**Hand-over after the visit to the provincial plant protection service**

The service lends spraying equipment to farm cooperatives. It wants a battery-powered six-rotor crop-spraying drone for terraces and wet fields where tractors can't go. It buys by open tender on a framework of 800 aircraft a year.

What they need:

- **Load:** 10 litres (10 kg) of spray, all of it usable on slightly sloping take-off ground.
- **Flight:** 9 minutes in hover, starting with a full tank.
- **Take-off mass:** 30 kg at most, full.
- **Spraying:** a swath of at least 3 m from 2 m up, and the tank empty within 6 minutes. No dripping when the spray is shut off.
- **Transport:** it stands in a van compartment 1.7 m long and 1.7 m wide, and is made ready to fly without tools.
- **Safety:** if one motor stops with a full tank, it must come down level. Losing its heading is acceptable. The pilot must be able to tell nose from tail at a distance.
- **Landing:** 3 g downward with a full tank, or a drifting touch-down with half a g sideways, taken on one side.
- **Turnaround:** fresh batteries and a refill within 2 minutes, by one person in gloves.
- **Upkeep:** the tank comes off for washing without opening the electronics. A depot changes a broken arm within an hour, with hand tools.
- **Environment:** pesticide, liquid fertiliser, strong sun, 0 to 40 °C, and a daily rinse with a garden hose.

What it must fit:

- The vans carry chargers for six-cell lithium-polymer packs (22.2 V). They will not replace them.
- Leftover liquid is drained into cans through their 10 mm hose.

The tender ceiling is about 7,500 euros with one set of batteries, so we should aim to build it for 3,500 euros. Price carries most of the marks once the requirements are met. Processes and suppliers are open.

## Design

**What 10 litres and nine minutes ask for**

1. *Working mass.* I first estimated 15.1 kg with batteries, but the pieces, leads and hoses as drawn add up to about 17.5 kg, so 27.5 kg full. The rotors were sized for 43 N each in hover: 6 × 43 = 258 N, or 26.3 kg. Each must now lift 45 N.
2. *Stopped motor.* The opposite rotor must then idle, and four carry 27.5 kg: 270 / 4 = 67 N each. Each rotor gives 85 N at 5,700 rpm, so there is lift for a level descent. It takes 1.3 × 67 / 43 = 2.0 N m a motor, above the continuous 1.5 N m, so the descent must be short. How long the windings stand that is still to be worked out. Four rotors placed like this can't also hold the heading.
3. *Energy.* Hover takes 3,800 W at 43 N, so about 4,070 W at 45 N, and nine minutes of it 610 Wh. Two six-cell 16 Ah packs in series hold 44.4 V × 16 Ah = 710 Wh, so 86% is used. A 12 Ah pair holds 533 Wh and would fail. One 12-cell pack would not suit the vans' chargers.

**Six rotors in a 1.7 m van**

4. *Propellers of 610 mm on a 700 mm radius.* Neighbouring rotors are also 700 mm apart, which leaves 90 mm between tips. Propellers of 760 mm would hover on less power, but with the same gap they need an 850 mm radius. The pods would then span 1.8 m, and even turned to the best angle they need 1.74 m each way, too much for the van's compartment.
5. *Fixed arms, folding blades.* With the blades folded inward the aircraft is 1.50 m across its side pods. Folding arms would save width that nobody needs, and add six hinges that must not work loose.
6. *Aluminium spars.* Each arm is a 30 × 1 mm tube of 6061-T6. Full thrust acts 564 mm outside the root clamp: 85 N × 0.564 m = 48 N m, or 75 MPa against a yield of about 276 MPa. Carbon tubes of the same size would save about 0.4 kg over six arms. The mass limit doesn't need that, and the price aim decides for aluminium.
7. *Clamps and dowels.* Two hub plates, 78 mm apart, hold each spar between a saddle and a cap. A 4 mm dowel at each end sets the rotor upright. Both dowel holes lie inside the clamps, where the spar is hardly bent. Root caps and motor mounts are cut from one extruded profile, which saves a die.

**Turning and holding the blades**

8. *Direct drive.* Hover needs about 1.4 N m at 4,200 rpm. The 6215 outrunner gives 1.5 N m continuously and 2.5 N m at its peak, so no reducer is needed. The shaft runs in two 6900 bearings, and a circlip under the lower one takes the 85 N of thrust.
9. *Moulded blades.* Glass-filled nylon suits 9,600 blades a year and the price. At 6,000 rpm a blade pulls 2.5 kN on its eye, and propellers are commonly proved at twice their pull, here 5 kN. In an eye 13.3 mm high, with a section of 180 mm², that would put an estimated 135 MPa on the bore's edge, against about 100 MPa for moist nylon at room temperature. So the eye is 21.3 mm high, with 288 mm², and the blade's root grows with it from 5.6 to 8.8 mm. The edge then sees about 135 × 180 / 288 = 84 MPa in the proof, and 42 MPa in flight. This is still the part I trust least before a pull test.
10. *Other axes.* The blades fold by hand on pivots 54 mm apart. The pump's motor is rated at the 0.07 N m that the pump needs. The drain tap turns by hand.

**Liquid and batteries under the hull**

11. *Tank.* One rotation-moulded HDPE tank holds 10.5 litres at the filler's lip, and 10.1 with the nose 3 degrees down. Blow moulding is faster, but 800 a year would not pay for its mould.
12. *Packs in a pocket in the tank's top.* They lift over a low lip and slide out at the tail after two straps and two plugs are undone. On the lid they would displace the satellite antenna and raise the heaviest bought items.
13. *Hangers.* Two bent 15 mm square tubes carry the tank. A 3 g landing puts 470 N on four legs: 118 N × 103 mm = 12 N m, about 62 MPa at the bolt holes.
14. *Landing gear.* Two loops of 18 × 1.5 mm tube bolt to the 4 mm lower plate. Half a g sideways on one skid stresses that plate to an estimated 175 MPa at 25.1 kg, so about 192 MPa at 27.5 kg, still to be tested.
15. *Nozzles.* Four hang under the nose and side pods, 350 and 700 mm either side of the centre line. The tail pods would only repeat the 350 mm lines. The pods save a separate boom.

**Power, signals and hoses**

16. The packs feed a distribution board through anti-spark plugs and 8 AWG leads. Without fuses only the packs' own protection would cut a short, at 480 A, and all six rotors with it. So each pack has a slow 200 A fuse inside, ahead of its leads, and a 60 A fuse on the board guards each arm. Full thrust opens neither: it draws 40 A an arm, and 240 A in all for seconds, which the packs' fuses hold for a minute. At 480 A an arm's fuse opens within 0.1 s, and the packs' protection is set to wait 0.2 s. Each spar carries two power leads and a signal lead to an 80 A controller in its pod. Slack lets the pod plate hang 50 mm down to be plugged in.
17. The tank's pump, flow meter and level switch share one sealed M12 plug at the belly. Liquid passes a basket, pump, line filter, flow meter and tees into 6 mm hoses clipped under the arms.
18. The two nose pods are red, and the other four carry tail lamps.

**How the pieces are made**

- Moulded ASA, for sun: hull shells, lid, antenna cap, pods, arm sleeves, socket collars.
- Laser-cut aluminium: hub plates, deck, pod plates, hub bars and caps, pump bracket, battery tray (also bent).
- Extruded, then cut and drilled: saddles, caps, motor mounts, straps, leg holders.
- Turned: spacers, motor bases, bells and shafts.
- Sawn or bent tube: spars, landing loops, hangers.
- Others: blades, filler neck, filler cap and spar bungs moulded; tank rotation-moulded; gaskets and battery pad die-cut; distribution board etched and varnished.
- Bought: stators, magnet rings, bearings, controllers, avionics, packs, fuses, pump, filter, nozzles, fittings.

**Assembly and service**

1. Fit saddles, spacers, landing gear and hangers to the lower plate, so that it stands.
2. Add the lower shell, board, deck and flight controller.
3. Build the six arms complete with motors, lay them in their saddles, clamp them and plug them in.
4. Close with the upper plate, upper shell and lid.
5. Hang the finished tank, connect its plug, and load the packs.
6. Run the hoses, leak-test, run the motors, and fit the propellers last.

The tank comes off with four bolts, the belly plug and two hoses, once the packs are out. An arm change is slower, because the upper plate's 30 screws must come out.

**Verdict on each target**

- 10 litres on sloping ground: 10.1 litres go in with the nose 3 degrees down; other slopes, and how much stays in the sump, are to be tested.
- Nine minutes: to be tested; 86% of the packs on paper.
- 30 kg: not shown yet. About 27.5 kg is 8% under the limit, but only as a sum by hand; the first aircraft must be weighed before release.
- 3 m swath, 6 minutes, no drip: to be tested. Four size 015 tips pass about 2.4 l/min at 3 bar, which empties the tank in 4.2 minutes. The nozzles have anti-drip valves.
- 1.7 m compartment: met, 1.50 m at the widest with the blades folded by hand. Unfolding them and loading the packs needs no tools.
- Stopped motor: to be tested; the lift is there, but only for a short descent.
- Nose and tail told apart: to be tested at the pilot's distance.
- Landings: to be drop-tested.
- Two-minute turnaround: to be tested.
- Tank off with the hull shut: met; its bolts, plug and hoses are all outside the hull.
- Arm change in an hour: to be tested.
- Chemicals, sun, heat and rinsing: to be tested. Three holes drain the hull.
- Six-cell chargers and 10 mm drain hose: met, with two separate 22.2 V packs and a 10 mm barb on the drain tap.
- 3,500 euros: not costed, which must be done before the tender. Aluminium spars, the shared profile, nylon blades and the rotation-moulded tank serve it.

Known weak spots: the blade eyes, the slow arm change, and the moment of a short in an arm. The eyes are still to be pull-tested, moist and at 40 °C, where nylon is weaker, and their thick roots may hide voids from moulding. In a short the voltage sags until that arm's fuse opens. Whether the flight controller and the other five motors ride through this is to be tested on the ground, with an arm shorted on purpose.

design.py (build123d, millimetres) builds the pieces and their assembly, and ends with product, the parts list, where each made piece names the folder of its shop programs. Its other words: bodies: what moves as one, the first standing still; joins: how the copies of a body hold; joints: a tree, each at 0 in the pose drawn; cables: drawn only; order: each copy with the way it comes from, and how far; show: about six seconds of the product at work; carries: the load of its use; yearly: how many are made in a year; spec: the ratings, loads, sizes and flows of such a product; drives: what moves each axis; tools: tool points with their payload; balances: it walks, flies, swims or balances; tolerances: datums, sizes and fits that matter, by piece. Part 1 of 4:

FILE: design.py
"""Six-rotor crop sprayer, 10 litres. The tail is toward +x; the red pods mark the nose."""

import functools
import math

from build123d import *


UP = (Align.CENTER, Align.CENTER, Align.MIN)
DOWN = (Align.CENTER, Align.CENTER, Align.MAX)
FLIP = Rot(180, 0, 0)
CLEAR = {3: 3.4, 4: 4.5, 5: 5.5}  # clearance holes, ISO 273
PILOT_D, BOSS_D, BOSS_H = 2.3, 6, 9  # boss for a 2.9 tapping screw
DRAFT = 1

# Layout
ARM_R, ARM_Z = 700, 438  # rotor circle; height of the arms' axes
ARM_ANGLES = (150, 90, 30, -30, -90, -150)  # rotors 1 to 6; the odd ones turn anticlockwise
BLADE_ANGLES = (49, 93, 165, 121, 4, 132)
GAP_ANGLES = [angle + 30 for angle in ARM_ANGLES]
RED_PODS, YELLOW_PODS, NOZZLE_PODS = (0, 5), (1, 2, 3, 4), (0, 1, 4, 5)

# Body; heights count from the arms' axes
BODY_ROWS = [(164, -57), (168.5, -40), (171.7, -20), (172.8, -8), (173, 0), (172.4, 8), (170.5, 17), (165, 30), (156, 43), (145, 54), (134, 63)]
BELLY_Z, BELLY_EDGE, BELLY_OPEN_R = BODY_ROWS[0][1], 7, 151
SHELL_WALL = 2.5
LAP_H, LAP_PLAY = 2, 0.2  # body and pods are two half shells with a flush, stepped seam
SOCKET_FROM, SOCKET_END, SOCKET_ROOT_R, SOCKET_R, SOCKET_BLEND = 120, 238, 33, 27, 18
SOCKET_BOLT_X, SOCKET_PAD_D, SOCKET_PAD_Z = 228, 16, 28
SOCKET_LAND_D, SOCKET_LAND_Z = 9, 24.3  # inside each pad, bearing on the collar
SHELL_SCREW_R = 150
ODD_SCREW, SEAM_KEY_W = 10, 8  # the compass must face the nose: one screw of each ring is off by this angle, and the seam has a key
SEAT_Z, SEAT_R, HATCH_R, GASKET_T, GASKET_SQUEEZE = 61, 131.5, 112, 3, 1  # closed-cell foam, squeezed by a third
SEAT_UNDER_R, SEAT_CORNER_R = 3, 0.5  # inside corners: under the lid's seat, and beside its gasket
LID_ROWS = [(130.3, 65), (122.5, 73), (110, 84), (95, 96), (77, 106)]
LID_Z, LID_TOP, LID_WALL = SEAT_Z + GASKET_T - GASKET_SQUEEZE, LID_ROWS[-1][1], 2.4
LID_SCREW_R, LID_WELL_D, LID_STOP_D, INSERT_D, INSERT_L = 120, 7, 6, 4, 5
LID_LIP_R, LID_LIP_H, DOME_SCREW_R, ANTENNA_HOLE_X, ANTENNA_HOLE_D = 68, 4, 48, 38, 8
DOME_ROWS = [(76, 110.5), (66, 115.5), (48, 120.5), (26, 123.5), (0, 124.5)]
DOME_Z, DOME_WALL = 108.5, 2
COLLAR_FROM, COLLAR_END, COLLAR_R, COLLAR_WALL = 218, 254, 25.5, 2
COLLAR_RIB_T, RIB_DRAFT, SOCKET_NUT_AF, SOCKET_NUT_T, SOCKET_NUT_Z = 1.7, 0.6, 8, 4.7, 21.6  # an ISO 4032 M5 nut wedges between each pair of ribs

# Hub
PLATE_T = 2  # deck and pump bracket
LOWER_PLATE_T, LOWER_PLATE_R = 4, 157  # takes the landing loops' leverage: 175 MPa with half a g sideways on one skid
DRAIN_D, DRAINS = 4, [(144, 0), (0, 0), (-144, 0)]  # let out what creeps through the seams
UPPER_PLATE_T, UPPER_PLATE_R, UPPER_OPEN_R, KEY_HOLE_D = 2.5, 142, 82, 5  # the board lifts out through the opening
SPACER_R, SPACER_D, SPACER_THREAD = 90, 8, 10
GROMMET_HOLE, GROMMET_WAIST, GROMMET_BORE, GROMMET_D, GROMMET_BEAD_D, GROMMET_LIP = 12.2, 12, 8, 16, 14, 2
GROMMET_SPOTS = [(122, 26), (122, -26)]  # red lead, black lead
LOOM_X, LOOM_Y, LOOM_TURN, LOOM_HOLE = -37, -64, 45, 16.2  # for the M12 panel socket that the tank's loom plugs into

# Clamps on the 30 mm spar
SPAR_D, SPAR_WALL, SPAR_FROM, SPAR_TO = 30, 1, 86, 720
SPLIT, CLAMP_WALL, CLAMP_W, EAR_Y, EAR_Z, DECK_W, DECK_Z = 0.5, 2.5, 52, 21.5, 6.5, 35, 21
ROOT_X, ROOT_L, ROOT_SCREW_X, CAP_SCREW_Y = 112, 48, 16, 11
WEB_Y, WEB_T, FOOT_W, FOOT_T, FOOT_SCREW_Y, KEEL_W, KEEL_Z = 13, 2, 48, 6, 19, 10, -22
MOUNT_L, MOUNT_SCREW_X = 40, 13
ROOT_DOWEL_X, MOUNT_DOWEL_X, DOWEL_D, DOWEL_L = -16, -15, 4, 8  # ISO 2338; they set the rotor upright within 0.2 degrees, where the spar is hardly bent
DOWEL_SEAT, DOWEL_HOLE = DOWEL_D - 0.02, DOWEL_D + 0.03  # reamed: pressed into the clamp, sliding in the spar's wall
BUNG_L, BUNG_WALL, BUNG_FLANGE_T, BUNG_FIT, BUNG_BITE = 7, 2.5, 1.5, 0.08, 0.3  # shuts each end of a spar, and keeps the leads off its edge
ARM_LEAD_D, SIGNAL_LEAD_D = 3.5, 2
SPAR_LEADS = [(ARM_LEAD_D, 2.6, -1.5), (ARM_LEAD_D, -2.6, -1.5), (SIGNAL_LEAD_D, 0, 3)]  # plus, minus and signal: diameter, y, z
MOTOR_PCD, MOTOR_CBORE_D, MOTOR_CBORE_Z = 35, 8, 16.5  # four M4 on the motor's standard face
SPACER_L = DECK_Z - BELLY_Z

SLEEVE_FROM, SLEEVE_TO, SLEEVE_ROOT_D, SLEEVE_TIP_D, SLEEVE_WALL = 246, 576, 34, 40.5, 1.7
SLEEVE_END_PLAY, SLEEVE_PLAY = 2, 0.12  # the sleeve is fast to the pod and slides in its collar as it warms
CLIP_XS, CLIP_L, CLIP_W, HOSE_D = (309, 555), 12, 9, 6
POD_ROWS = [(39, -46.5), (43.5, -36), (47.3, -24), (49.7, -12), (50.4, -5), (50.5, 0), (50.4, 8), (50, 18), (48.8, 31), (46.3, 42), (41.5, 52)]
POD_R, POD_FOOT_Z, POD_TOP_Z = POD_ROWS[5][0], POD_ROWS[0][1], POD_ROWS[-1][1]
POD_WALL, POD_EDGE, POD_MOUTH_R, POD_FLOOR_R = 2.2, 6, 37, 31
NECK_X, NECK_ROOT_R, NECK_BLEND, SPIGOT_L, NECK_RIB_X = SLEEVE_TO - ARM_R, 21, 12, 12, -64
POD_PLATE_R, POD_PLATE_T, POD_SCREW_R = 35, 2, 30.5
POD_VENT_D, POD_VENT_SPOT = 11.5, (11.5, 20)  # cooling air from the motor and any water leave here
LAMP_D, LAMP_H, LENS_D, LAMP_NOTCH = 20, 3, 13, 2.2
ESC_L, ESC_W, ESC_H, ESC_SCREW_X, ESC_PLUG_X, ESC_PLUG_W, ESC_PLUG_H = 54, 26, 12, 19, 11, 10, 11
ESC_LEAD_Z = POD_FOOT_Z + ESC_H + ESC_PLUG_H / 2

# Motor, size 6215; heights count from its base
BASE_R, BASE_T, BASE_SHOULDER_R, BASE_H, BASE_BORE, BASE_VENT_R, BASE_VENT_D = 31, 6, 15, 28, 19.6, 25.5, 8
LEAD_HOLE_X, LEAD_HOLE_D, LEAD_BORE = 25, 9, 7.8
BEARING_ID, BEARING_OD, BEARING_W, BEARING_ZS = 10, 22, 6, (3, 22)  # 6900-2RS with C3 clearance
PRELOAD_D, PRELOAD_T, PRELOAD_H = 12.6, 0.2, 0.8  # wave washer on the upper inner ring: 1.18 high when free, 15 N at this height
PRELOAD_TAKE_UP = 0.2  # the bell's nose is longer by this, for the bearings' end play and the undersize of their widths and of the circlip
NOSE_Z = BASE_H + PRELOAD_H - PRELOAD_TAKE_UP
STATOR_D, STATOR_BORE, STATOR_Z, STATOR_H, STATOR_TEETH, COIL_END = 62, 28, 12, 15, 24, 2.5
BELL_D, RING_BORE, RING_Z, AIR_GAP, MAGNETS = 70, 67, 10, 0.5, 28
BELL_Z, BELL_RIM_Z, BELL_TOP, BELL_SEAT_Z, BELL_BOSS_D, BELL_NOSE_D = 30.5, 33.5, 36, 37, 28, 13
VENTS, VENT_R, VENT_W, VENT_ARC = 6, 24, 12, 20
SHAFT_Z, SHAFT_HEAD_H, PILOT, PILOT_PLAY, GROOVE_D, GROOVE_W, CIRCLIP_T = 0.6, 3, 13, 0.06, 9.6, 1.1, 1  # groove to DIN 471
GROOVE_Z = BEARING_ZS[0] - CIRCLIP_T  # the flank that thrust and preload press the circlip on; the groove's play lies under the bearing
BEARING_SEAT, SEAT_BAND = BEARING_OD - 0.01, (-0.011, 0.01)  # 22 M7
SHOULDER_BAND, LENGTH_BAND = 0.02, 0.03  # plus or minus, on the faces that set the wave washer's height
JOURNAL_D, BELL_FIT_D = BEARING_ID - 0.01, BEARING_ID + 0.03  # ground: g5, to slide through the inner rings by hand, and pressed into the bell
BOND, EDGE = 0.05, 0.4  # play of the bonded seats for stator and magnet ring; lead-in chamfer

# Folding propeller, 24 x 8.8 inch
PROP_D, PROP_PITCH, PROP_PCD, PIVOT_X = 610, 224, 20, 27
HUB_BAR_T, HUB_CAP_T, HUB_END_R, HUB_MID_R = 6, 2, 11, 15
EYE_D, EYE_H = 28, 21.3  # high enough for a proof at twice the blade's pull: 84 MPa at the bore's edge
EYE_BORE, BUSH_D, BUSH_BORE, BUSH_H = 12.2, 12, 5.3, 22  # the bolt clamps the bush; a spring washer fills the rest
RELIEFS, RELIEF_R, RELIEF_W, RELIEF_ARC, RELIEF_DEPTH = 6, 10.5, 1.6, 40, 7.5  # pockets in both faces leave two rings, a web and ribs
FOLD_BACK, FOLD_AHEAD = 132, 146  # the twisted blade meets the hub's bar one way and the other blade's eye the other
# From the pivot: leading edge, trailing edge, thickness, height of the edges, share of the full twist
BLADE_ROWS = [(0, 12.5, -12.5, 8.8, 8.2, 0), (18, 13, -13, 8.8, 7.8, 0.08), (36, 14, -19, 6.6, 3.4, 0.5), (62, 18, -31, 4.5, 1.2, 0.92), (95, 19, -35, 4.2, 1, 1), (135, 17, -33, 3.7, 1, 1), (180, 14, -28, 3, 1, 1), (225, 9, -23, 2.3, 1, 1), (258, 3, -19, 1.8, 1, 1), (PROP_D / 2 - PIVOT_X, -6, -14, 1.3, 1, 1)]

# Nozzle; heights count down from the pod plate
NOZZLE_FLANGE_T, NOZZLE_D, NOZZLE_L, INLET_Z, INLET_L, VALVE_Z, NOZZLE_CAP_L, TIP_L = 4.5, 17, 54, -15, 52, -38.5, 22, 7
VALVE_DROOP, VALVE_L = 15, 26

# Landing gear
LEG_D, LEG_WALL, LEG_BEND_R, LEG_RAKE, LEG_LEAN, SKID_HALF, BAR_GAP = 18, 1.5, 55, 28.5, 13.5, 226, 24
BOOT_D, BOOT_BORE, BOOT_FROM = 26, 17, 157
HOLDER_X, HOLDER_L, HOLDER_W, HOLDER_H, HOLDER_BOLT_X, BAR_Y = 46, 40, 24, 12.5, 12, 134
PLATE_Z = ARM_Z + BELLY_Z - LOWER_PLATE_T
BAR_Z = PLATE_Z - HOLDER_H
LOOP_H = (BAR_Z - BOOT_D / 2) / math.cos(math.radians(LEG_LEAN))
BAR_HALF = SKID_HALF - (LOOP_H - 2 * LEG_BEND_R) * math.tan(math.radians(LEG_RAKE))

# Tank; heights count from the floor
TANK_FLOOR, TANK_WAIST, TANK_TOP, TANK_HALF_W, TANK_LEAN, TANK_ROUND, TANK_WALL = 106, 188, 263, 167, 21, 14, 2.5
TANK_NOSE, NOSE_LEAN, TANK_EDGE = 190, 35, 6
TANK_RISE = TANK_TOP - TANK_WAIST
SIDE_ROWS = [(92, TANK_FLOOR), (146, 126), (TANK_HALF_W, TANK_WAIST), (TANK_HALF_W - TANK_RISE * math.tan(math.radians(TANK_LEAN)), TANK_TOP)]
NOSE_ROWS = [(112, TANK_FLOOR), (168, 134), (TANK_NOSE, TANK_WAIST), (TANK_NOSE - TANK_RISE * math.tan(math.radians(NOSE_LEAN)), TANK_TOP)]
TAIL_ROWS = [(112, TANK_FLOOR), (158, 136), (176, TANK_WAIST), (163, 234), (110, TANK_TOP)]
CHEEK_ROWS = {28: [(110, TANK_FLOOR), (157, 138), (180, TANK_WAIST), (166, 238), (138, TANK_TOP)], 56: [(116, TANK_FLOOR), (168, 131), (190, TANK_WAIST), (167, TANK_TOP)]}
PANEL_L, PANEL_Y, PANEL_TOP = 76, 143, 172
POCKET_X, POCKET_W, POCKET_Z = -100, 160, 229  # the packs' pocket runs from here out through the tail, where it drains
SUMP_X, SUMP_L, SUMP_W, SUMP_Z, SUMP_PORT_Z = -68, 48, 44, 74, 91
PORT_D, PORT_HOLE, SEAL_T, SEAL_L = 10, 13, 1.5, 6.5
FILLER_UP, FILLER_HOLE, NECK_D, NECK_WALL, NECK_L, NECK_FLANGE_D = 49, 52, 64, 4, 64, 74
MOUTH_D, MOUTH_T = 46, 3  # the basket's seat; the tank fills to 10.5 litres at its lip, and to 10.1 with the nose 3 degrees down
BASKET_L, BASKET_RIM_D, BASKET_WALL = 50, 50, 1.2
NECK_PITCH, NECK_TURNED, NECK_SPARE, NECK_PILOT_D, NECK_PILOT_L, CAP_BORE, CAP_RUNOUT = 3, 30, 0.2, 60, 4, 60.8, 5  # M64 x 3
NECK_THREAD_END, CAP_THREAD_END, CAP_MOUTH_D = 20, 17, 65  # three and a half turns take the cap off
CAP_D, CAP_H, CAP_TOP_T, CAP_GRIPS, CAP_GASKET_T, CAP_SQUEEZE, CAP_VENT_D = 73, 28, 3, 18, 2, 0.4, 6
CAP_SEAT = NECK_L + CAP_GASKET_T - CAP_SQUEEZE
ANCHOR_D, ANCHOR_L, ANCHOR_SUMP, ANCHOR_HEAD_D, ANCHOR_HEAD_T, TRAY_HEAD_T = 10, 12, 1, 13, 1.5, 3  # M5 inserts in blind bosses: the wall stays shut behind them
HANGER_X, HANGER_W, HANGER_WALL, HANGER_BEND_R, HANGER_BOLT_YS = 60, 15, 1.5, 45, (20, 56)  # square tube; each hanger passes under the plate to both sides of the tank
HANGER_BOLT_UP, SPARE_INSERT_UP, HANGER_END_UP, TEE_UP, TEE_SCREW_UP = 46, 17, 36, 116, 127  # along the tank's side, from its waist
CRUSH_D, CRUSH_HOLE, CRUSH_L = 8, 8.1, HANGER_W - HANGER_WALL  # a sleeve on each M5 passes one wall and bears on the other, so the tube isn't crushed
HANGER_Z, HANGER_OUT = PLATE_Z - HANGER_W / 2, ANCHOR_HEAD_T + HANGER_W

# Batteries and pump
PACK_L, PACK_W, PACK_H, TRAY_T, PAD_T, TRAY_SCREW = 188, 74, 61, 1.5, 5, (80, 55)
STRAP_X, STRAP_W, STRAP_T = 48, 20, 2  # they lie loose under the tray
TRAY_L, TRAY_LIP_W, TRAY_LIP_H, TRAY_LIP_R, TRAY_BEND_R = 184, 120, 15, 5, 2  # the lip stops the packs at the open tail
TRAY_SLOT_W, PAD_SLOT_W, TRAY_SLOT_TRAVEL = 5.8, 11, 3  # ISO 273 coarse; the slots point to the middle, and take up the scatter of the tank's shrinkage
BUFFER_T, BUFFER_W, BUFFER_H = 3, 100, 10  # foam between the lip and the packs
TRAY_BEND_X = PACK_L / 2 + BUFFER_T - TRAY_BEND_R
TRAY_Z = POCKET_Z + TRAY_HEAD_T
PACK_Z = TRAY_Z + TRAY_T + PAD_T
PLUG_X, PLUG_Z, PLUG_YS, MAIN_PLUG, XT60 = 142, 264, (-31, 61), (25, 12, 23, 12.5), (16, 8, 12, 7.2)  # width, thickness, length of a half, pitch
PUMP_X, PUMP_L, PUMP_D, PUMP_HEAD_L, PUMP_HEAD_W, PUMP_SHAFT_D = 45, 104, 46, 42, 52, 5
PUMP_SCREW, BRACKET_SCREW, BRACKET_L, BRACKET_W = (14, 12), (26, 40), 76, 104
BRACKET_X = PUMP_X + 10  # keeps its screws clear of the flow meter
BRACKET_Z = TANK_FLOOR - ANCHOR_HEAD_T - GROMMET_LIP - PLATE_T
PUMP_Z = BRACKET_Z - PUMP_D / 2
PUMP_OUTLET_X, METER_L, MAIN_LEAD_D = -37, 40, 6.3
FILTER_L, FILTER_D, BOWL_D, BOWL_THREAD, BOWL_FROM, BOWL_SEAT, BOWL_END, SCREEN_D = 32, 20, 28, 24, 10, 18, 48, 12  # line filter between pump and meter
SUCTION_D, SUCTION_BORE, SUCTION_L, CLAMP_BITE = 13, 9.5, 31, 0.3  # between two 10 mm barbs

# Electronics
BOARD_R, BOARD_T, BOARD_POST_H, DECK_POST_H, POD_POST_H, POST_SPOT, BOARD_NOTCH_R = 80, 2, 10, 20, 40, (36, 24), 10
ARM_SOCKET_R, SOCKET_PIN_HOLE, MAIN_PAD, MAIN_HOLE, PUMP_SOCKET, LOGIC_SOCKET = 67, 4.5, (62, 13), 4.8, (-19, -47), (-60, 0)
ARM_FUSE_R, ARM_FUSE = 54, (5, 12, 5)
FC_DECK_L, FC_DECK_W, FC_L, FC_W, FC_H, DAMPER_D, DAMPER_H = 84, 60, 62, 42, 18, 14, 3
RECEIVER_X, RECEIVER_SIZE, ANTENNA_D, ANTENNA_H = 108, (40, 24, 12), 54, 12
BOARD_Z = ARM_Z + BELLY_Z + BOARD_POST_H
FC_DECK_Z = BOARD_Z + BOARD_T + DECK_POST_H
FC_Z = FC_DECK_Z + PLATE_T + DAMPER_H


def polar(radius, angle):
    return radius * math.cos(math.radians(angle)), radius * math.sin(math.radians(angle))


def ring(radius, count, start=45):
    return [polar(radius, start + k * 360 / count) for k in range(count)]


def corners(x, y):
    return [(x, y), (-x, y), (-x, -y), (x, -y)]


def turned(points, angle):
    return [tuple(Vector(x, y).rotate(Axis.Z, angle))[:2] for x, y in points]


def inset(rows, depth):
    """The rows of a rising outline, moved inward square to it."""
    moved = []
    for k, (r, z) in enumerate(rows):
        (r0, z0), (r1, z1) = rows[max(k - 1, 0)], rows[min(k + 1, len(rows) - 1)]
        run = math.hypot(r1 - r0, z1 - z0)
        moved.append((r - depth * (z1 - z0) / run, z + depth * (r1 - r0) / run))
    return moved


def slope(height, angle=DRAFT):
    return height * math.tan(math.radians(angle))


def sleeve_r(x):
    return (SLEEVE_ROOT_D + (SLEEVE_TIP_D - SLEEVE_ROOT_D) * (x - SLEEVE_FROM) / (SLEEVE_TO - SLEEVE_FROM)) / 2


# Hole patterns that two pieces share
SADDLE_SCREWS = corners(ROOT_SCREW_X, FOOT_SCREW_Y)
ROOT_EAR_SCREWS = corners(ROOT_SCREW_X, EAR_Y)
ROOT_CAP_SCREWS = corners(ROOT_SCREW_X, CAP_SCREW_Y)
MOUNT_EAR_SCREWS = corners(MOUNT_SCREW_X, EAR_Y)
MOTOR_SCREWS = ring(MOTOR_PCD / 2, 4)
BASE_VENTS = ring(BASE_VENT_R, 8, 0)[1:]  # the phase leads take the first place
PROP_SCREWS = ring(PROP_PCD / 2, 4)
PIVOTS = [(PIVOT_X, 0), (-PIVOT_X, 0)]
POD_POSTS = [(0, EAR_Y), (0, -EAR_Y)]
POD_SCREWS = ring(POD_SCREW_R, 4)
LAMP_NOTCHES = [Rot(0, 0, -ARM_ANGLES[k]) * Pos(POD_R, 0, -LAMP_NOTCH) for k in YELLOW_PODS]
ESC_SCREWS = [(ESC_SCREW_X, 0), (-ESC_SCREW_X, 0)]
SPACERS = [polar(SPACER_R, angle) for angle in GAP_ANGLES]
SHELL_SCREWS = [polar(SHELL_SCREW_R, angle) for angle in (ARM_ANGLES[0] + ODD_SCREW, *ARM_ANGLES[1:])]
LID_SCREWS = [polar(LID_SCREW_R, angle) for angle in (45, 135 + ODD_SCREW, 225, 315)]
DOME_SCREWS = ring(DOME_SCREW_R, 3, 60)
HOLDER_BOLTS = [(HOLDER_BOLT_X, 0), (-HOLDER_BOLT_X, 0)]
LEG_BOLTS = [(x + dx, y) for x, y in corners(HOLDER_X, BAR_Y) for dx, _ in HOLDER_BOLTS]
HANGER_BOLTS = [(0, way * y) for way in (-1, 1) for y in HANGER_BOLT_YS]
PUMP_SCREWS = [(PUMP_X - BRACKET_X + x, y) for x, y in corners(*PUMP_SCREW)]
BOARD_POSTS = corners(*POST_SPOT)
SPAR_HOLES = [Pos(ROOT_X + ROOT_DOWEL_X, 0, 0) * FLIP, Pos(ARM_R + MOUNT_DOWEL_X, 0, 0)]  # each through one wall, along its z

# Faces of the tank, z out of the tank. On the sides y runs up the face.
TANK_SIDES = [Rot(0, 0, turn) * Pos(0, -TANK_HALF_W, TANK_WAIST) * Rot(90 - TANK_LEAN, 0, 0) for turn in (0, 180)]
HANGER_FACES = [side * Pos(x, 0, 0) for side in TANK_SIDES for x in (-HANGER_X, HANGER_X)]
FILLER = Pos(-TANK_NOSE, 0, TANK_WAIST) * Rot(0, NOSE_LEAN - 90, 0) * Pos(FILLER_UP, 0, 0)
SIDE_INSERTS = [face * Pos(0, up, 0) for up in (HANGER_BOLT_UP, SPARE_INSERT_UP) for face in HANGER_FACES]
TRAY_INSERTS = [Pos(x, y, POCKET_Z) for x, y in corners(*TRAY_SCREW)]
PUMP_INSERTS = [Pos(BRACKET_X + x, y, TANK_FLOOR) * FLIP for x, y in corners(*BRACKET_SCREW)]
PORTS = [Pos(SUMP_X, 0, SUMP_PORT_Z) * Rot(0, 0, turn) * Pos(SUMP_L / 2 + slope(SUMP_PORT_Z - SUMP_Z), 0, 0) * Rot(0, 90, 0) for turn in (0, 180)] + [Pos(SUMP_X, 0, SUMP_Z) * FLIP]
OUTLET_PORT, LEVEL_PORT, DRAIN_PORT = (port * Pos(0, 0, SEAL_T) for port in PORTS)


# Body


def barrel_section(rows, depth, top, edges):
    """Half section of a barrel, depth under its skin; edges are the radii at its foot and its top."""
    outline = inset(rows, depth)
    foot = rows[0][1] + depth
    with BuildSketch(Plane.XZ) as section:
        with BuildLine():
            Spline(*outline)
            Polyline(outline[-1], (outline[-1][0], top + 5), (0, top + 5), (0, foot - 5), (outline[0][0], foot - 5), outline[0])
        make_face()
        with Locations((0, foot)):
            Rectangle(2 * rows[0][0], top - foot, align=(Align.MIN, Align.MIN), mode=Mode.INTERSECT)
        levels = section.vertices().group_by(Axis.Y)
        for level, radius in zip((levels[0], levels[-1]), edges):
            if radius:
                fillet(section.vertices().sort_by_distance(level.sort_by(Axis.X)[-1])[0], radius - depth)
    return section.sketch


@functools.cache
def body_form(depth=0, past=0):
    """The body and its six sockets as one solid, depth under the skin; the sockets run past their ends."""
    top = SEAT_Z - depth if depth else BODY_ROWS[-1][1]
    section = barrel_section(BODY_ROWS, depth, top, (BELLY_EDGE, SEAT_UNDER_R + depth if depth else 0))
    end_r = SOCKET_R - past * (SOCKET_ROOT_R - SOCKET_R) / (SOCKET_END - SOCKET_FROM)
    with BuildPart() as form:
        revolve(section, Axis.Z)
        for angle in ARM_ANGLES:
            with BuildSketch(Plane.XY.rotated((0, 0, angle))):
                Polygon((SOCKET_FROM, 0), (SOCKET_END + past, 0), (SOCKET_END + past, end_r - depth), (SOCKET_FROM, SOCKET_ROOT_R - depth), align=None)
            revolve(axis=Axis((0, 0, 0), (*polar(1, angle), 0)))
        fillet(form.edges().filter_by(GeomType.BSPLINE).filter_by(lambda edge: abs(edge.position_at(0.5).Y) > 1), SOCKET_BLEND + depth)
    return form.part


def below(shape, z):
    with BuildPart() as lower:
        add(shape)
        split(bisect_by=Plane.XY.offset(z), keep=Keep.BOTTOM)
    return lower.part


def socket_pads(way):
    """Flat seats for the six socket bolts, above (1) or below (-1)."""
    with BuildPart() as pads:
        with BuildSketch(Plane.XY.offset(way * (SOCKET_PAD_Z - 3))):
            with Locations(*[polar(SOCKET_BOLT_X, angle) for angle in ARM_ANGLES]):
                Circle(SOCKET_PAD_D / 2 + slope(3, 10))
        extrude(amount=3, dir=(0, 0, way), taper=10)
    return pads.part


def socket_lands(way):
    """Under each pad, a land on the collar."""
    with BuildPart() as lands:
        with Locations(*[Pos(*polar(SOCKET_BOLT_X, angle), way * SOCKET_LAND_Z) * Rot(0 if way > 0 else 180, 0, 0) for angle in ARM_ANGLES]):
            Cone(SOCKET_LAND_D / 2, SOCKET_LAND_D / 2 + slope(2, 10), 2, align=UP)
    return lands.part


def seam_step(depth, past, height, key_w):
    """All that lies depth under the skin, up to a height; a key at the tail breaks the step above the seam."""
    form = below(body_form(depth, past), height)
    with BuildPart() as step:
        add(form)
        with Locations((BODY_ROWS[4][0], 0, 0)):
            Box(4 * SHELL_WALL, key_w, height, align=UP, mode=Mode.SUBTRACT)
    return step.part


def screw_boss():
    with BuildPart() as boss:
        Cone(BOSS_D / 2 + slope(BOSS_H), BOSS_D / 2, BOSS_H, align=UP)
    return boss.part


def pilot_hole(depth=BOSS_H):
    """For a tapping screw that enters at z = 0."""
    with BuildPart() as pin:
        Cone(PILOT_D / 2, PILOT_D / 2 - slope(depth, 0.7), depth, align=UP)
    return pin.part


@functools.cache
def make_lower_shell():
    skin, lap, pads = below(body_form(), 0), seam_step(SHELL_WALL / 2 + LAP_PLAY, 0, LAP_H, SEAM_KEY_W + 2 * LAP_PLAY), socket_pads(-1)
    room, lands, boss, pilot = body_form(SHELL_WALL, 5), socket_lands(-1), screw_boss(), pilot_hole()
    with BuildPart() as shell:
        add([skin, lap, pads])
        add(room, mode=Mode.SUBTRACT)
        add(lands)
        with Locations((0, 0, BELLY_Z)):
            Cone(BELLY_OPEN_R, BELLY_OPEN_R + slope(5, 3), 5, align=UP, mode=Mode.SUBTRACT)
        with Locations(*[(x, y, BELLY_Z) for x, y in SHELL_SCREWS]):
            add(boss)
            add(pilot, mode=Mode.SUBTRACT)
        with Locations(*[polar(SOCKET_BOLT_X, angle) for angle in ARM_ANGLES]):
            Cylinder(CLEAR[5] / 2, 3 * SOCKET_R, mode=Mode.SUBTRACT)
    return shell.part


@functools.cache
def make_upper_shell():
    skin, rebate, pads = body_form(), seam_step(SHELL_WALL / 2, 5, LAP_H + LAP_PLAY, SEAM_KEY_W), socket_pads(1)
    room, lands = body_form(SHELL_WALL, 5), socket_lands(1)
    with BuildPart() as shell:
        add(skin)
        split(bisect_by=Plane.XY, keep=Keep.TOP)
        add(pads)
        add([rebate, room], mode=Mode.SUBTRACT)
        add(lands)
        with BuildSketch(Plane.XZ) as seat:  # the lid's seat
            Polygon((0, SEAT_Z), (SEAT_R, SEAT_Z), (SEAT_R + slope(5, 5), SEAT_Z + 5), (0, SEAT_Z + 5), align=None)
            fillet(seat.vertices().sort_by_distance((SEAT_R, SEAT_Z))[0], SEAT_CORNER_R)
        revolve(axis=Axis.Z, mode=Mode.SUBTRACT)
        with Locations((0, 0, SEAT_Z)):  # the hatch in it
            Cone(HATCH_R + slope(5, 3), HATCH_R, 5, align=DOWN, mode=Mode.SUBTRACT)
        with Locations(*[(x, y, SEAT_Z) for x, y in LID_SCREWS]):
            Cone(INSERT_D, INSERT_D + slope(BOSS_H), BOSS_H, align=DOWN)
            Cylinder(INSERT_D / 2, INSERT_L + 2, align=DOWN, mode=Mode.SUBTRACT)
        with Locations(*[polar(SOCKET_BOLT_X, angle) for angle in ARM_ANGLES]):
            Cylinder(CLEAR[5] / 2, 3 * SOCKET_R, mode=Mode.SUBTRACT)
    return shell.part


def dish(rows, depth, rim_z):
    """A dome on a short skirt, depth under its skin, closed at rim_z."""
    outline = [(r if r > 0.5 else 0, z) for r, z in inset(rows, depth)]
    outline[0] = (rows[0][0] - depth, rows[0][1] - depth / 2)
    outline[-1] = (outline[-1][0], rows[-1][1] - depth)
    rim = (outline[0][0] + slope(outline[0][1] - rim_z, 3), rim_z)
    with BuildPart() as dome:
        with BuildSketch(Plane.XZ):
            with BuildLine():
                Spline(*outline)
                crown = [(0, outline[-1][1])] if outline[-1][0] else []
                Polyline(outline[-1], *crown, (0, rim_z), rim, outline[0])
            make_face()
        revolve(axis=Axis.Z)
    return dome.part


def make_lid(drilled=True):
    """The hole for the antenna's lead is drilled after moulding, and takes the sprue away."""
    skin, room, well_h = dish(LID_ROWS, 0, LID_Z), dish(LID_ROWS, LID_WALL, LID_Z - 1), 25
    clip = dish(LID_ROWS, LID_WALL / 2, LID_Z)
    with BuildPart() as wells:
        with Locations(*[(x, y, LID_Z) for x, y in LID_SCREWS]):
            Cone(LID_WELL_D / 2 + 1.8, LID_WELL_D / 2 + 1.8 + slope(well_h), well_h, align=UP)
        add(clip, mode=Mode.INTERSECT)
    with BuildPart() as lid:
        add(skin)
        add(room, mode=Mode.SUBTRACT)
        add(wells.part)
        with BuildSketch(Plane.XZ):  # lip that keeps spray from under the antenna cap
            Polygon((LID_LIP_R, LID_TOP), (LID_LIP_R - 0.2, LID_TOP + LID_LIP_H), (LID_LIP_R - 1.3, LID_TOP + LID_LIP_H), (LID_LIP_R - 1.5, LID_TOP), align=None)
        revolve(axis=Axis.Z)
        with Locations(*[(x, y, LID_Z) for x, y in LID_SCREWS]):  # stops: they pass the gasket and seat on the inserts
            Cone(LID_STOP_D / 2 - 0.1, LID_STOP_D / 2, LID_Z - SEAT_Z, align=DOWN)
        with Locations(*[(x, y, LID_Z + LID_WALL) for x, y in LID_SCREWS]):
            Cone(LID_WELL_D / 2, LID_WELL_D / 2 + slope(well_h), well_h, align=UP, mode=Mode.SUBTRACT)
            Cylinder(CLEAR[3] / 2, 4 * LID_WALL, mode=Mode.SUBTRACT)
        with Locations(*[(x, y, LID_TOP) for x, y in DOME_SCREWS]):
            Cylinder(CLEAR[3] / 2, 4 * LID_WALL, mode=Mode.SUBTRACT)
        if drilled:
            with Locations((ANTENNA_HOLE_X, 0, LID_TOP)):
                Cylinder(ANTENNA_HOLE_D / 2, 4 * LID_WALL, mode=Mode.SUBTRACT)
    return lid.part


def make_antenna_cap():
    skin, room = dish(DOME_ROWS, 0, DOME_Z), dish(DOME_ROWS, DOME_WALL, DOME_Z - 1)
    post_h = DOME_ROWS[2][1] - DOME_WALL / 2 - LID_TOP
    pilot = pilot_hole()
    with BuildPart() as cap:
        add(skin)
        add(room, mode=Mode.SUBTRACT)
        with Locations(*[(x, y, LID_TOP) for x, y in DOME_SCREWS]):
            Cone(BOSS_D / 2 - 0.2, BOSS_D / 2, post_h, align=UP)
            add(pilot, mode=Mode.SUBTRACT)
    return cap.part


def make_lid_gasket():
    with BuildPart() as gasket:
        with BuildSketch():
            Circle(SEAT_R - 0.5)
            Circle(HATCH_R + 1, mode=Mode.SUBTRACT)
            with Locations(*LID_SCREWS):
                Circle(LID_STOP_D / 2, mode=Mode.SUBTRACT)
        extrude(amount=GASKET_T)
    return gasket.part


def make_socket_collar(drilled=True):
    """Along z, which points out along the arm; z = 0 lies on the socket's end. Its two bolts lie along x, and stop short of the spar."""
    back, front, bolt = COLLAR_FROM - SOCKET_END, COLLAR_END - SOCKET_END, SOCKET_BOLT_X - SOCKET_END
    spigot_r, bore_r, stop = SOCKET_R - SHELL_WALL - 0.1, sleeve_r(COLLAR_END) + 2 * SLEEVE_PLAY, SLEEVE_FROM - SLEEVE_END_PLAY - SOCKET_END
    room_r = spigot_r - COLLAR_WALL
    with BuildPart() as collar:
        with BuildSketch(Plane.XZ) as section:
            Polygon((spigot_r + slope(back), back), (spigot_r, 0), (COLLAR_R, 0), (COLLAR_R - slope(front, 4), front), (0, front), (0, front - COLLAR_WALL), (room_r - slope(front - back), front - COLLAR_WALL), (room_r, back), align=None)
            fillet(section.vertices().group_by(Axis.Y)[-1].sort_by(Axis.X)[-1], 3)
        revolve(axis=Axis.Z)
        floor = front - COLLAR_WALL
        rib_y, seat_r = SOCKET_NUT_AF / 2 - slope(floor - bolt, RIB_DRAFT), SOCKET_NUT_Z - slope(floor - bolt, RIB_DRAFT)
        inner, outer = math.sqrt((SPAR_D / 2 + 0.3) ** 2 - rib_y**2), room_r + 0.7
        with BuildSketch(Plane.XY.offset(floor)):  # ribs either side of each nut, which also centre the collar on the spar, and its flat seat
            with Locations(*corners((inner + outer) / 2, rib_y + COLLAR_RIB_T / 2)):
                Rectangle(outer - inner, COLLAR_RIB_T)
            with PolarLocations((seat_r + outer) / 2, 2):
                Rectangle(outer - seat_r, SOCKET_NUT_AF)
        extrude(amount=floor - back - 2, dir=(0, 0, -1), taper=RIB_DRAFT)
        with BuildSketch(Plane.XY.offset(floor)):  # a stop for each nut, which puts it under its hole
            with PolarLocations(SOCKET_NUT_Z - 1, 2):
                Rectangle(4, COLLAR_RIB_T)
        extrude(amount=floor - bolt - SOCKET_NUT_AF / math.sqrt(3), dir=(0, 0, -1), taper=RIB_DRAFT)
        with Locations((0, 0, stop)):  # a skirt carries the sleeve's bore down to its stop
            Cone(bore_r + COLLAR_RIB_T - slope(floor - stop), bore_r + COLLAR_RIB_T, floor - stop, align=UP)
            Cone(bore_r - 0.1, bore_r, front - stop, align=UP, mode=Mode.SUBTRACT)
        if drilled:
            with Locations((0, 0, bolt)):
                Cylinder(CLEAR[5] / 2, 4 * COLLAR_R, rotation=(0, 90, 0), mode=Mode.SUBTRACT)
    return collar.part


# Hub


def at_arms(points):
    return [spot for angle in ARM_ANGLES for spot in turned([(ROOT_X + x, y) for x, y in points], angle)]


def holes(*patterns):
    """A sketch of round holes: (diameter, centres) for each size."""
    with BuildSketch() as sketch:
        for diameter, centres in patterns:
            with Locations(*centres):
                Circle(diameter / 2)
    return sketch.sketch


def make_lower_plate():
    hanger_bolts = [(way * HANGER_X, y) for way in (-1, 1) for _, y in HANGER_BOLTS]
    cuts = holes((CLEAR[4], at_arms(SADDLE_SCREWS) + SPACERS), (CLEAR[5], LEG_BOLTS + hanger_bolts), (CLEAR[3], SHELL_SCREWS + BOARD_POSTS), (GROMMET_HOLE, GROMMET_SPOTS), (LOOM_HOLE, [(LOOM_X, LOOM_Y)]), (DRAIN_D, DRAINS))
    with BuildPart() as plate:
        with BuildSketch():
            Circle(LOWER_PLATE_R)
            add(cuts, mode=Mode.SUBTRACT)
        extrude(amount=LOWER_PLATE_T)
        chamfer(plate.faces().sort_by(Axis.Z)[0].outer_wire().edges(), EDGE)  # a hand meets this edge; the shell covers the upper one
    return plate.part


def make_upper_plate():
    """A key reaches each root clamp's screws through it, so that they can be checked in service."""
    cuts = holes((CLEAR[4], at_arms(ROOT_CAP_SCREWS) + SPACERS), (KEY_HOLE_D, at_arms(ROOT_EAR_SCREWS)), (2 * UPPER_OPEN_R, [(0, 0)]))
    with BuildPart() as plate:
        with BuildSketch():
            Circle(UPPER_PLATE_R)
            add(cuts, mode=Mode.SUBTRACT)
        extrude(amount=UPPER_PLATE_T)
    return plate.part


def make_plate_spacer():
    with BuildPart() as spacer:
        Cylinder(SPACER_D / 2, SPACER_L, align=UP)
        chamfer(spacer.edges().filter_by(GeomType.CIRCLE), EDGE)
        with Locations(Pos(0, 0, 0), Pos(0, 0, SPACER_L) * FLIP):
            Cylinder(2, SPACER_THREAD, align=UP, mode=Mode.SUBTRACT)  # M4
            Cylinder(3.3 / 2, SPACER_THREAD + 3, align=UP, mode=Mode.SUBTRACT)
    return spacer.part


def deck_section():
    """Upper clamp half with a flat back; one extrusion gives root caps and motor mounts."""
    with BuildSketch() as section:
        with Locations((0, SPLIT)):
            Rectangle(CLAMP_W, EAR_Z - SPLIT, align=(Align.CENTER, Align.MIN))
            Rectangle(DECK_W, DECK_Z - SPLIT, align=(Align.CENTER, Align.MIN))
        Circle(SPAR_D / 2, mode=Mode.SUBTRACT)
        fillet(section.vertices(), EDGE)
    return section.sketch


def strap_section(foot=False):
    """Lower clamp half; the root saddle also has a keel for its dowel, two webs and a foot."""
    top = (Align.CENTER, Align.MAX)
    with BuildSketch() as section:
        Circle(SPAR_D / 2 + CLAMP_WALL)
        Rectangle(CLAMP_W, EAR_Z, align=top)
        if foot:
            Rectangle(KEEL_W, -KEEL_Z, align=top)
            with Locations((WEB_Y - WEB_T / 2, 0), (WEB_T / 2 - WEB_Y, 0)):
                Rectangle(WEB_T, -BELLY_Z, align=top)
            with Locations((0, BELLY_Z)):
                Rectangle(FOOT_W, WEB_T, align=(Align.CENTER, Align.MIN))
            with Locations(*[(way * (FOOT_W / 2 + WEB_Y) / 2, BELLY_Z) for way in (1, -1)]):
                Rectangle(FOOT_W / 2 - WEB_Y, FOOT_T, align=(Align.CENTER, Align.MIN))
        Circle(SPAR_D / 2, mode=Mode.SUBTRACT)
        with Locations((0, -SPLIT)):
            Rectangle(2 * CLAMP_W, CLAMP_W, align=(Align.CENTER, Align.MIN), mode=Mode.SUBTRACT)
        fillet(section.vertices(), EDGE)
    return section.sketch


def saddle_section():
    return strap_section(foot=True)


def holder_section():
    with BuildSketch() as section:
        with Locations((0, SPLIT)):
            Rectangle(HOLDER_W, HOLDER_H - SPLIT, align=(Align.CENTER, Align.MIN))
        Circle(LEG_D / 2, mode=Mode.SUBTRACT)
        fillet(section.vertices(), EDGE)
    return section.sketch


def make_root_saddle():
    section = Plane.YZ * saddle_section()
    with BuildPart() as saddle:
        extrude(section, ROOT_L / 2, both=True)
        with Locations(*ROOT_EAR_SCREWS):
            Cylinder(2, 2 * EAR_Z, align=DOWN, mode=Mode.SUBTRACT)  # M4
        with Locations((ROOT_DOWEL_X, 0)):
            Cylinder(DOWEL_SEAT / 2, 2 - KEEL_Z, align=DOWN, mode=Mode.SUBTRACT)
        with Locations(*[(x, y, BELLY_Z) for x, y in SADDLE_SCREWS]):
            Cylinder(2, 2 * FOOT_T, align=UP, mode=Mode.SUBTRACT)  # M4
    return saddle.part


def make_root_cap():
    section = Plane.YZ * deck_section()
    with BuildPart() as cap:
        extrude(section, ROOT_L / 2, both=True)
        with Locations(*ROOT_EAR_SCREWS):
            Hole(CLEAR[4] / 2)
        with Locations(*ROOT_CAP_SCREWS):
            Hole(2)  # M4
    return cap.part


def make_motor_mount():
    section = Plane.YZ * deck_section()
    with BuildPart() as mount:
        extrude(section, MOUNT_L / 2, both=True)
        with Locations(*MOUNT_EAR_SCREWS):
            Hole(2)  # M4
        with Locations((MOUNT_DOWEL_X, 0)):
            Hole(DOWEL_SEAT / 2)
        with Locations(*MOTOR_SCREWS):
            Hole(CLEAR[4] / 2)
            Cylinder(MOTOR_CBORE_D / 2, MOTOR_CBORE_Z, align=UP, mode=Mode.SUBTRACT)
    return mount.part


def make_mount_strap():
    section = Plane.YZ * strap_section()
    with BuildPart() as strap:
        extrude(section, MOUNT_L / 2, both=True)
        with Locations(*MOUNT_EAR_SCREWS):
            Hole(CLEAR[4] / 2)
        with Locations(*POD_POSTS):
            Hole(1.5)  # M3
    return strap.part


def make_controller_deck():
    cuts = holes((CLEAR[3], BOARD_POSTS), (24, [(0, 0)]))
    with BuildPart() as deck:
        with BuildSketch():
            RectangleRounded(FC_DECK_L, FC_DECK_W, 6)
            add(cuts, mode=Mode.SUBTRACT)
        extrude(amount=PLATE_T)
    return deck.part


def make_distribution_board():
    pins = [pin for angle in ARM_ANGLES for pin in turned([(ARM_SOCKET_R, way * XT60[3] / 2) for way in (1, -1)], angle)]
    cuts = holes((3.2, BOARD_POSTS), (SOCKET_PIN_HOLE, pins), (MAIN_HOLE, [(MAIN_PAD[0], way * MAIN_PAD[1]) for way in (1, -1)]))
    with BuildPart() as board:
        with BuildSketch() as outline:
            Circle(BOARD_R)
            with Locations((LOOM_X, LOOM_Y)):  # the belly socket's leads rise here
                Circle(BOARD_NOTCH_R, mode=Mode.SUBTRACT)
            fillet(outline.vertices().sort_by_distance((LOOM_X, LOOM_Y, 0))[:2], 2)
            add(cuts, mode=Mode.SUBTRACT)
        extrude(amount=BOARD_T)
    return board.part


# Arm and pod


def make_arm_spar():
    """Along x, which counts from the aircraft's centre."""
    with BuildPart() as spar:
        with BuildSketch(Plane.YZ.offset(SPAR_FROM)):
            Circle(SPAR_D / 2)
            Circle(SPAR_D / 2 - SPAR_WALL, mode=Mode.SUBTRACT)
        extrude(amount=SPAR_TO - SPAR_FROM)
        with Locations(*SPAR_HOLES):
            Cylinder(DOWEL_HOLE / 2, SPAR_D, align=UP, mode=Mode.SUBTRACT)
    return spar.part


def make_spar_bung():
    """Along z; its flange lies on the spar's end at z = 0, and its bead is squeezed in the bore. The leads are drawn through before they get their plugs."""
    r, flange_r, floor = SPAR_D / 2 - SPAR_WALL + BUNG_FIT / 2, SPAR_D / 2 - 0.2, BUNG_FLANGE_T - BUNG_WALL
    with BuildPart() as bung:
        with BuildSketch(Plane.XZ):
            Polygon((0, BUNG_FLANGE_T), (flange_r, BUNG_FLANGE_T), (flange_r, 0), (r, 0), (r, -2), (r + BUNG_BITE, -3), (r + BUNG_BITE, -4), (r - 0.7, -BUNG_L), (r - BUNG_WALL + BUNG_BITE, -BUNG_L), (r - BUNG_WALL, floor), (0, floor), align=None)
        revolve(axis=Axis.Z)
        for diameter, y, z in SPAR_LEADS:
            with Locations((-z, y)):
                Hole(diameter / 2)
    return bung.part


def make_arm_sleeve():
    """Along z, from its thin end."""
    length = SLEEVE_TO - SLEEVE_FROM
    with BuildPart() as sleeve:
        Cone(SLEEVE_ROOT_D / 2, SLEEVE_TIP_D / 2, length, align=UP)
        Cone(SLEEVE_ROOT_D / 2 - SLEEVE_WALL, SLEEVE_TIP_D / 2 - SLEEVE_WALL, length, align=UP, mode=Mode.SUBTRACT)
    return sleeve.part


@functools.cache
def pod_form(depth=0):
    """The pod and its neck as one solid, depth under the skin."""
    section = barrel_section(POD_ROWS, depth, POD_TOP_Z - depth, (POD_EDGE, POD_EDGE))
    with BuildPart() as form:
        revolve(section, Axis.Z)
        with BuildSketch():
            Polygon((0, 0), (0, NECK_ROOT_R - depth), (NECK_X + depth, SLEEVE_TIP_D / 2 - depth), (NECK_X + depth, 0), align=None)
        revolve(axis=Axis.X)
        fillet(form.edges().filter_by(GeomType.BSPLINE).filter_by(lambda edge: edge.position_at(0.5).X < -POD_R / 2), NECK_BLEND + depth)
    return form.part


def pod_neck_bearings():
    """The spigot that enters the arm sleeve and a rib further in; both lie on the spar."""
    bore_r, tip_x = SPAR_D / 2 + 0.1, NECK_X - SPIGOT_L
    spigot_r, tip_r = (sleeve_r(ARM_R + x) - SLEEVE_WALL - SLEEVE_PLAY for x in (NECK_X, tip_x))
    rib_r = SLEEVE_TIP_D / 2 - POD_WALL / 2
    with BuildPart() as bearings:
        with BuildSketch():
            Polygon((tip_x, bore_r), (NECK_X + 1, bore_r), (NECK_X + 1, spigot_r), (NECK_X, spigot_r), (tip_x + 1, tip_r), (tip_x, tip_r - 0.6), align=None)
            Polygon((NECK_RIB_X - 0.6, bore_r), (NECK_RIB_X + 0.6, bore_r), (NECK_RIB_X + 0.8, rib_r), (NECK_RIB_X - 0.8, rib_r), align=None)
        revolve(axis=Axis.X)
    return bearings.part


def pod_half(keep):
    room, bearings = pod_form(POD_WALL), pod_neck_bearings()
    skin = pod_form()
    with BuildPart() as half:
        add(skin)
        add(room, mode=Mode.SUBTRACT)
        add(bearings)
        Cylinder(SPAR_D / 2 + 0.1, 2 * ARM_R, rotation=(0, -90, 0), align=UP, mode=Mode.SUBTRACT)
        split(bisect_by=Plane.XY, keep=keep)
    return half.part


def pod_lap(depth, height):
    """The inner half of the wall just above the parting, as far as the neck's rib."""
    form, room = pod_form(depth), pod_form(POD_WALL)
    with BuildPart() as lap:
        add(form)
        with Locations((NECK_RIB_X + 3 - height, 0, 0)):
            Box(4 * POD_R, 4 * POD_R, height, align=(Align.MIN, Align.CENTER, Align.MIN), mode=Mode.INTERSECT)
        if depth > POD_WALL / 2:
            add(room, mode=Mode.SUBTRACT)
    return lap.part


@functools.cache
def make_pod_top():
    half, rebate = pod_half(Keep.TOP), pod_lap(POD_WALL / 2, LAP_H + LAP_PLAY)
    with BuildPart() as top:
        add(half)
        add(rebate, mode=Mode.SUBTRACT)
        with Locations((0, 0, POD_TOP_Z)):
            Cone(POD_MOUTH_R + slope(4, 3), POD_MOUTH_R, 4, align=DOWN, mode=Mode.SUBTRACT)
    return top.part


@functools.cache
def make_pod_bottom():
    half, lap, boss, pilot = pod_half(Keep.BOTTOM), pod_lap(POD_WALL / 2 + LAP_PLAY, LAP_H), screw_boss(), pilot_hole()
    with BuildPart() as bottom:
        add([half, lap])
        with Locations((0, 0, POD_FOOT_Z)):
            Cone(POD_FLOOR_R, POD_FLOOR_R + slope(4, 3), 4, align=UP, mode=Mode.SUBTRACT)
        with Locations(*[(x, y, POD_FOOT_Z) for x, y in POD_SCREWS]):
            add(boss)
            add(pilot, mode=Mode.SUBTRACT)
        with Locations(*LAMP_NOTCHES):  # for a lamp's lead; the spare ones vent the pod
            Box(4 * POD_WALL, LAMP_NOTCH, 3 * LAMP_NOTCH, align=UP, mode=Mode.SUBTRACT)
    return bottom.part


def make_pod_plate():
    cuts = holes((CLEAR[3], POD_SCREWS + POD_POSTS + ESC_SCREWS), (POD_VENT_D, corners(*POD_VENT_SPOT)))
    with BuildPart() as plate:
        with BuildSketch():
            Circle(POD_PLATE_R)
            add(cuts, mode=Mode.SUBTRACT)
        extrude(amount=POD_PLATE_T)
    return plate.part

# Motor and propeller


def make_motor_base():
    tube_r, seat_r, bore_r = (STATOR_BORE - BOND) / 2, BEARING_SEAT / 2, BASE_BORE / 2
    low, high = BEARING_ZS[0] + BEARING_W, BEARING_ZS[1]
    with BuildPart() as base:
        with BuildSketch(Plane.XZ) as section:
            Polygon((seat_r, 0), (BASE_R, 0), (BASE_R, BASE_T), (BASE_SHOULDER_R, BASE_T), (BASE_SHOULDER_R, STATOR_Z), (tube_r, STATOR_Z), (tube_r, BASE_H), (seat_r, BASE_H), (seat_r, high), (bore_r, high), (bore_r, low), (seat_r, low), align=None)
            levels = section.vertices().group_by(Axis.Y)
            chamfer(levels[0] + levels[-1], EDGE)
        revolve(axis=Axis.Z)
        with Locations(*MOTOR_SCREWS):
            Hole(2)  # M4
        with Locations(*BASE_VENTS):
            Hole(BASE_VENT_D / 2)
        with Locations((LEAD_HOLE_X, 0)):
            Hole(LEAD_HOLE_D / 2)
    return base.part


def make_motor_bell():
    bore_r, spigot_r, nose_r, boss_r = BEARING_ID / 2, (RING_BORE - BOND) / 2, BELL_NOSE_D / 2, BELL_BOSS_D / 2
    with BuildPart() as bell:
        with BuildSketch(Plane.XZ):
            Polygon((bore_r, NOSE_Z), (nose_r, NOSE_Z), (nose_r, BELL_Z), (spigot_r - EDGE, BELL_Z), (spigot_r, BELL_Z + EDGE), (spigot_r, BELL_RIM_Z), (BELL_D / 2, BELL_RIM_Z), (BELL_D / 2, BELL_TOP - 1), (BELL_D / 2 - 1, BELL_TOP), (boss_r, BELL_TOP), (boss_r, BELL_SEAT_Z), (bore_r + EDGE, BELL_SEAT_Z), (bore_r, BELL_SEAT_Z - EDGE), align=None)
        revolve(axis=Axis.Z)
        with BuildSketch():
            for k in range(VENTS):
                SlotArc(Edge.make_circle(VENT_R, start_angle=-VENT_ARC / 2, end_angle=VENT_ARC / 2), VENT_W, rotation=k * 360 / VENTS)
        extrude(amount=BELL_SEAT_Z, mode=Mode.SUBTRACT)
        with Locations(*PROP_SCREWS):
            Hole(1.5)  # M3
    return bell.part


def make_motor_shaft():
    r, press_r, head_r, top = JOURNAL_D / 2, BELL_FIT_D / 2, (PILOT - PILOT_PLAY) / 2, BELL_SEAT_Z + SHAFT_HEAD_H
    with BuildPart() as shaft:
        with BuildSketch(Plane.XZ):
            Polygon((0, SHAFT_Z), (r - EDGE, SHAFT_Z), (r, SHAFT_Z + EDGE), (r, GROOVE_Z), (GROOVE_D / 2, GROOVE_Z), (GROOVE_D / 2, GROOVE_Z + GROOVE_W), (r, GROOVE_Z + GROOVE_W), (r, NOSE_Z), (press_r, NOSE_Z), (press_r, BELL_SEAT_Z), (head_r, BELL_SEAT_Z), (head_r, top - EDGE), (head_r - EDGE, top), (0, top), align=None)
        revolve(axis=Axis.Z)
    return shaft.part


@functools.cache
def make_stator_core():
    with BuildPart() as core:
        with BuildSketch(Plane.XY.offset(STATOR_Z)):
            Circle(STATOR_D / 2)
            Circle(STATOR_D / 2 - 1.5, mode=Mode.SUBTRACT)
            with PolarLocations(STATOR_D / 2, STATOR_TEETH, 180 / STATOR_TEETH):
                Rectangle(4, 2, mode=Mode.SUBTRACT)
            with PolarLocations(STATOR_D / 2 - 1, STATOR_TEETH):
                Rectangle(14, 2.4, align=(Align.MAX, Align.CENTER))
            Circle(STATOR_BORE / 2 + 4)
            Circle(STATOR_BORE / 2, mode=Mode.SUBTRACT)
        extrude(amount=STATOR_H)
    return core.part


def make_stator_winding():
    core, inner, outer = make_stator_core(), STATOR_BORE / 2 + 4.5, STATOR_D / 2 - 2
    with BuildPart() as winding:
        with BuildSketch(Plane.XY.offset(STATOR_Z - COIL_END)):
            with PolarLocations(0, STATOR_TEETH):
                Polygon((inner, -2), (outer, -3.3), (outer, 3.3), (inner, 2), align=None)
        extrude(amount=STATOR_H + 2 * COIL_END)
        with BuildSketch(Plane.XY.offset(STATOR_Z - COIL_END)):  # the links from coil to coil
            Circle(outer - 2)
            Circle(outer - 6, mode=Mode.SUBTRACT)
        extrude(amount=-1)
        add(core, mode=Mode.SUBTRACT)
    return winding.part


def make_magnet_ring():
    magnet_r = STATOR_D / 2 + AIR_GAP
    with BuildPart() as rotor:
        with BuildSketch(Plane.XY.offset(RING_Z)):
            Circle(BELL_D / 2)
            Circle(RING_BORE / 2, mode=Mode.SUBTRACT)
        extrude(amount=BELL_RIM_Z - RING_Z)
        with BuildSketch(Plane.XY.offset(STATOR_Z)):
            with PolarLocations(magnet_r, MAGNETS):
                Rectangle(RING_BORE / 2 + 0.3 - magnet_r, 5.5, align=(Align.MIN, Align.CENTER))
        extrude(amount=STATOR_H)
    return rotor.part


def hub_outline():
    """Two eyes and a round middle, joined by their tangents."""
    lean = math.degrees(math.asin((HUB_MID_R - HUB_END_R) / PIVOT_X))
    (x0, y0), (x1, y1) = polar(HUB_MID_R, 90 - lean), polar(HUB_END_R, 90 - lean)
    with BuildSketch() as outline:
        with BuildLine():
            for way in (1, -1):
                ThreePointArc((way * (PIVOT_X + x1), y1), (way * (PIVOT_X + HUB_END_R), 0), (way * (PIVOT_X + x1), -y1))
                ThreePointArc((-x0, way * y0), (0, way * HUB_MID_R), (x0, way * y0))
                Line((way * x0, y0), (way * (PIVOT_X + x1), y1))
                Line((way * x0, -y0), (way * (PIVOT_X + x1), -y1))
        make_face()
    return outline.sketch


def make_hub_bar():
    outline = hub_outline()
    with BuildPart() as bar:
        extrude(outline, HUB_BAR_T, dir=(0, 0, 1))
        Hole(PILOT / 2)
        with Locations(*PROP_SCREWS):
            Hole(CLEAR[3] / 2)
        with Locations(*PIVOTS):
            Hole(2.5)  # M5
    return bar.part


def make_hub_cap():
    with BuildPart() as cap:
        with BuildSketch():
            SlotCenterToCenter(2 * PIVOT_X, 2 * HUB_END_R)
            with Locations(*PIVOTS):
                Circle(CLEAR[5] / 2, mode=Mode.SUBTRACT)
        extrude(amount=HUB_CAP_T)
    return cap.part


def blade_chord(row, hand):
    """Trailing and leading edge of one section; the twist keeps the pitch even along the blade."""
    x, lead, trail, _, _, twist = row
    rise = twist * PROP_PITCH / (2 * math.pi * (x + PIVOT_X))
    return Vector(x, hand * trail, trail * rise), Vector(x, hand * lead, lead * rise)


def blade_section(row, hand):
    (trail, lead), thick, land = blade_chord(row, hand), row[3], row[4]
    fullness = [(0, 0), (0.2, 0.48), (0.45, 0.88), (0.7, 1), (0.9, 0.68), (1, 0)]
    back, face = ([trail + (lead - trail) * along + Vector(0, 0, way * (land / 2 + share * full * (thick - land))) for along, full in fullness] for way, share in ((1, 0.85), (-1, 0.15)))
    with BuildLine() as outline:
        Spline(*back)
        Line(back[-1], face[-1])
        Spline(*face[::-1])
        Line(face[0], back[0])
    return Face(outline.wire())


@functools.cache
def blade(hand):
    """Along x from its pivot; hand 1 turns anticlockwise"""
    sections = [blade_section(row, hand) for row in BLADE_ROWS]
    with BuildPart() as part:
        loft(sections)
        with BuildSketch():
            Circle(EYE_D / 2)
        extrude(amount=EYE_H / 2, taper=DRAFT)
        with BuildSketch():
            Circle(EYE_D / 2)
        extrude(amount=-EYE_H / 2, taper=DRAFT)
        Hole(EYE_BORE / 2)
        for way in (1, -1):
            with BuildSketch(Plane.XY.offset(way * EYE_H / 2)):
                for k in range(RELIEFS):
                    SlotArc(Edge.make_circle(RELIEF_R, start_angle=-RELIEF_ARC / 2, end_angle=RELIEF_ARC / 2), RELIEF_W, rotation=(k + 0.5) * 360 / RELIEFS)
            extrude(amount=RELIEF_DEPTH, dir=(0, 0, -way), taper=DRAFT, mode=Mode.SUBTRACT)
    return part.part


def make_left_blade():
    return blade(1)


def make_right_blade():
    return blade(-1)


# Landing gear


def leg_path(half):
    """Centre line of one half of a landing loop, in its own plane: the skid lies along x."""
    lower, upper = Vector(SKID_HALF, LEG_BEND_R), Vector(BAR_HALF, LOOP_H - LEG_BEND_R)
    outward = Vector(*polar(LEG_BEND_R, LEG_RAKE))
    with BuildLine() as path:
        Line((half, 0), (SKID_HALF, 0))
        RadiusArc((SKID_HALF, 0), lower + outward, -LEG_BEND_R)
        if not half:
            Line(lower + outward, upper + outward)
            RadiusArc(upper + outward, (BAR_HALF, LOOP_H), -LEG_BEND_R)
            Line((BAR_HALF, LOOP_H), (BAR_GAP / 2, LOOP_H))
    return path.wire()


def make_landing_loop():
    path = leg_path(0)
    with BuildPart() as loop:
        with BuildSketch(Plane.YZ):
            Circle(LEG_D / 2)
            Circle(LEG_D / 2 - LEG_WALL, mode=Mode.SUBTRACT)
        sweep(path=path)
        with Locations(*[Pos(HOLDER_X + dx, LOOP_H) * Rot(90 + LEG_LEAN, 0, 0) for dx, _ in HOLDER_BOLTS]):  # upright once the loop leans
            Cylinder(CLEAR[5] / 2, 2 * LEG_D, mode=Mode.SUBTRACT)
        mirror(about=Plane.YZ)
    return loop.part


def make_skid_sleeve():
    path = leg_path(BOOT_FROM)
    with BuildPart() as boot:
        with BuildSketch(Plane.YZ.offset(BOOT_FROM)):
            Circle(BOOT_D / 2)
            Circle(BOOT_BORE / 2, mode=Mode.SUBTRACT)
        sweep(path=path)
    return boot.part


def make_leg_holder():
    section = Plane.YZ * holder_section()
    with BuildPart() as holder:
        extrude(section, HOLDER_L / 2, both=True)
        with Locations(*HOLDER_BOLTS):
            Hole(CLEAR[5] / 2)
    return holder.part
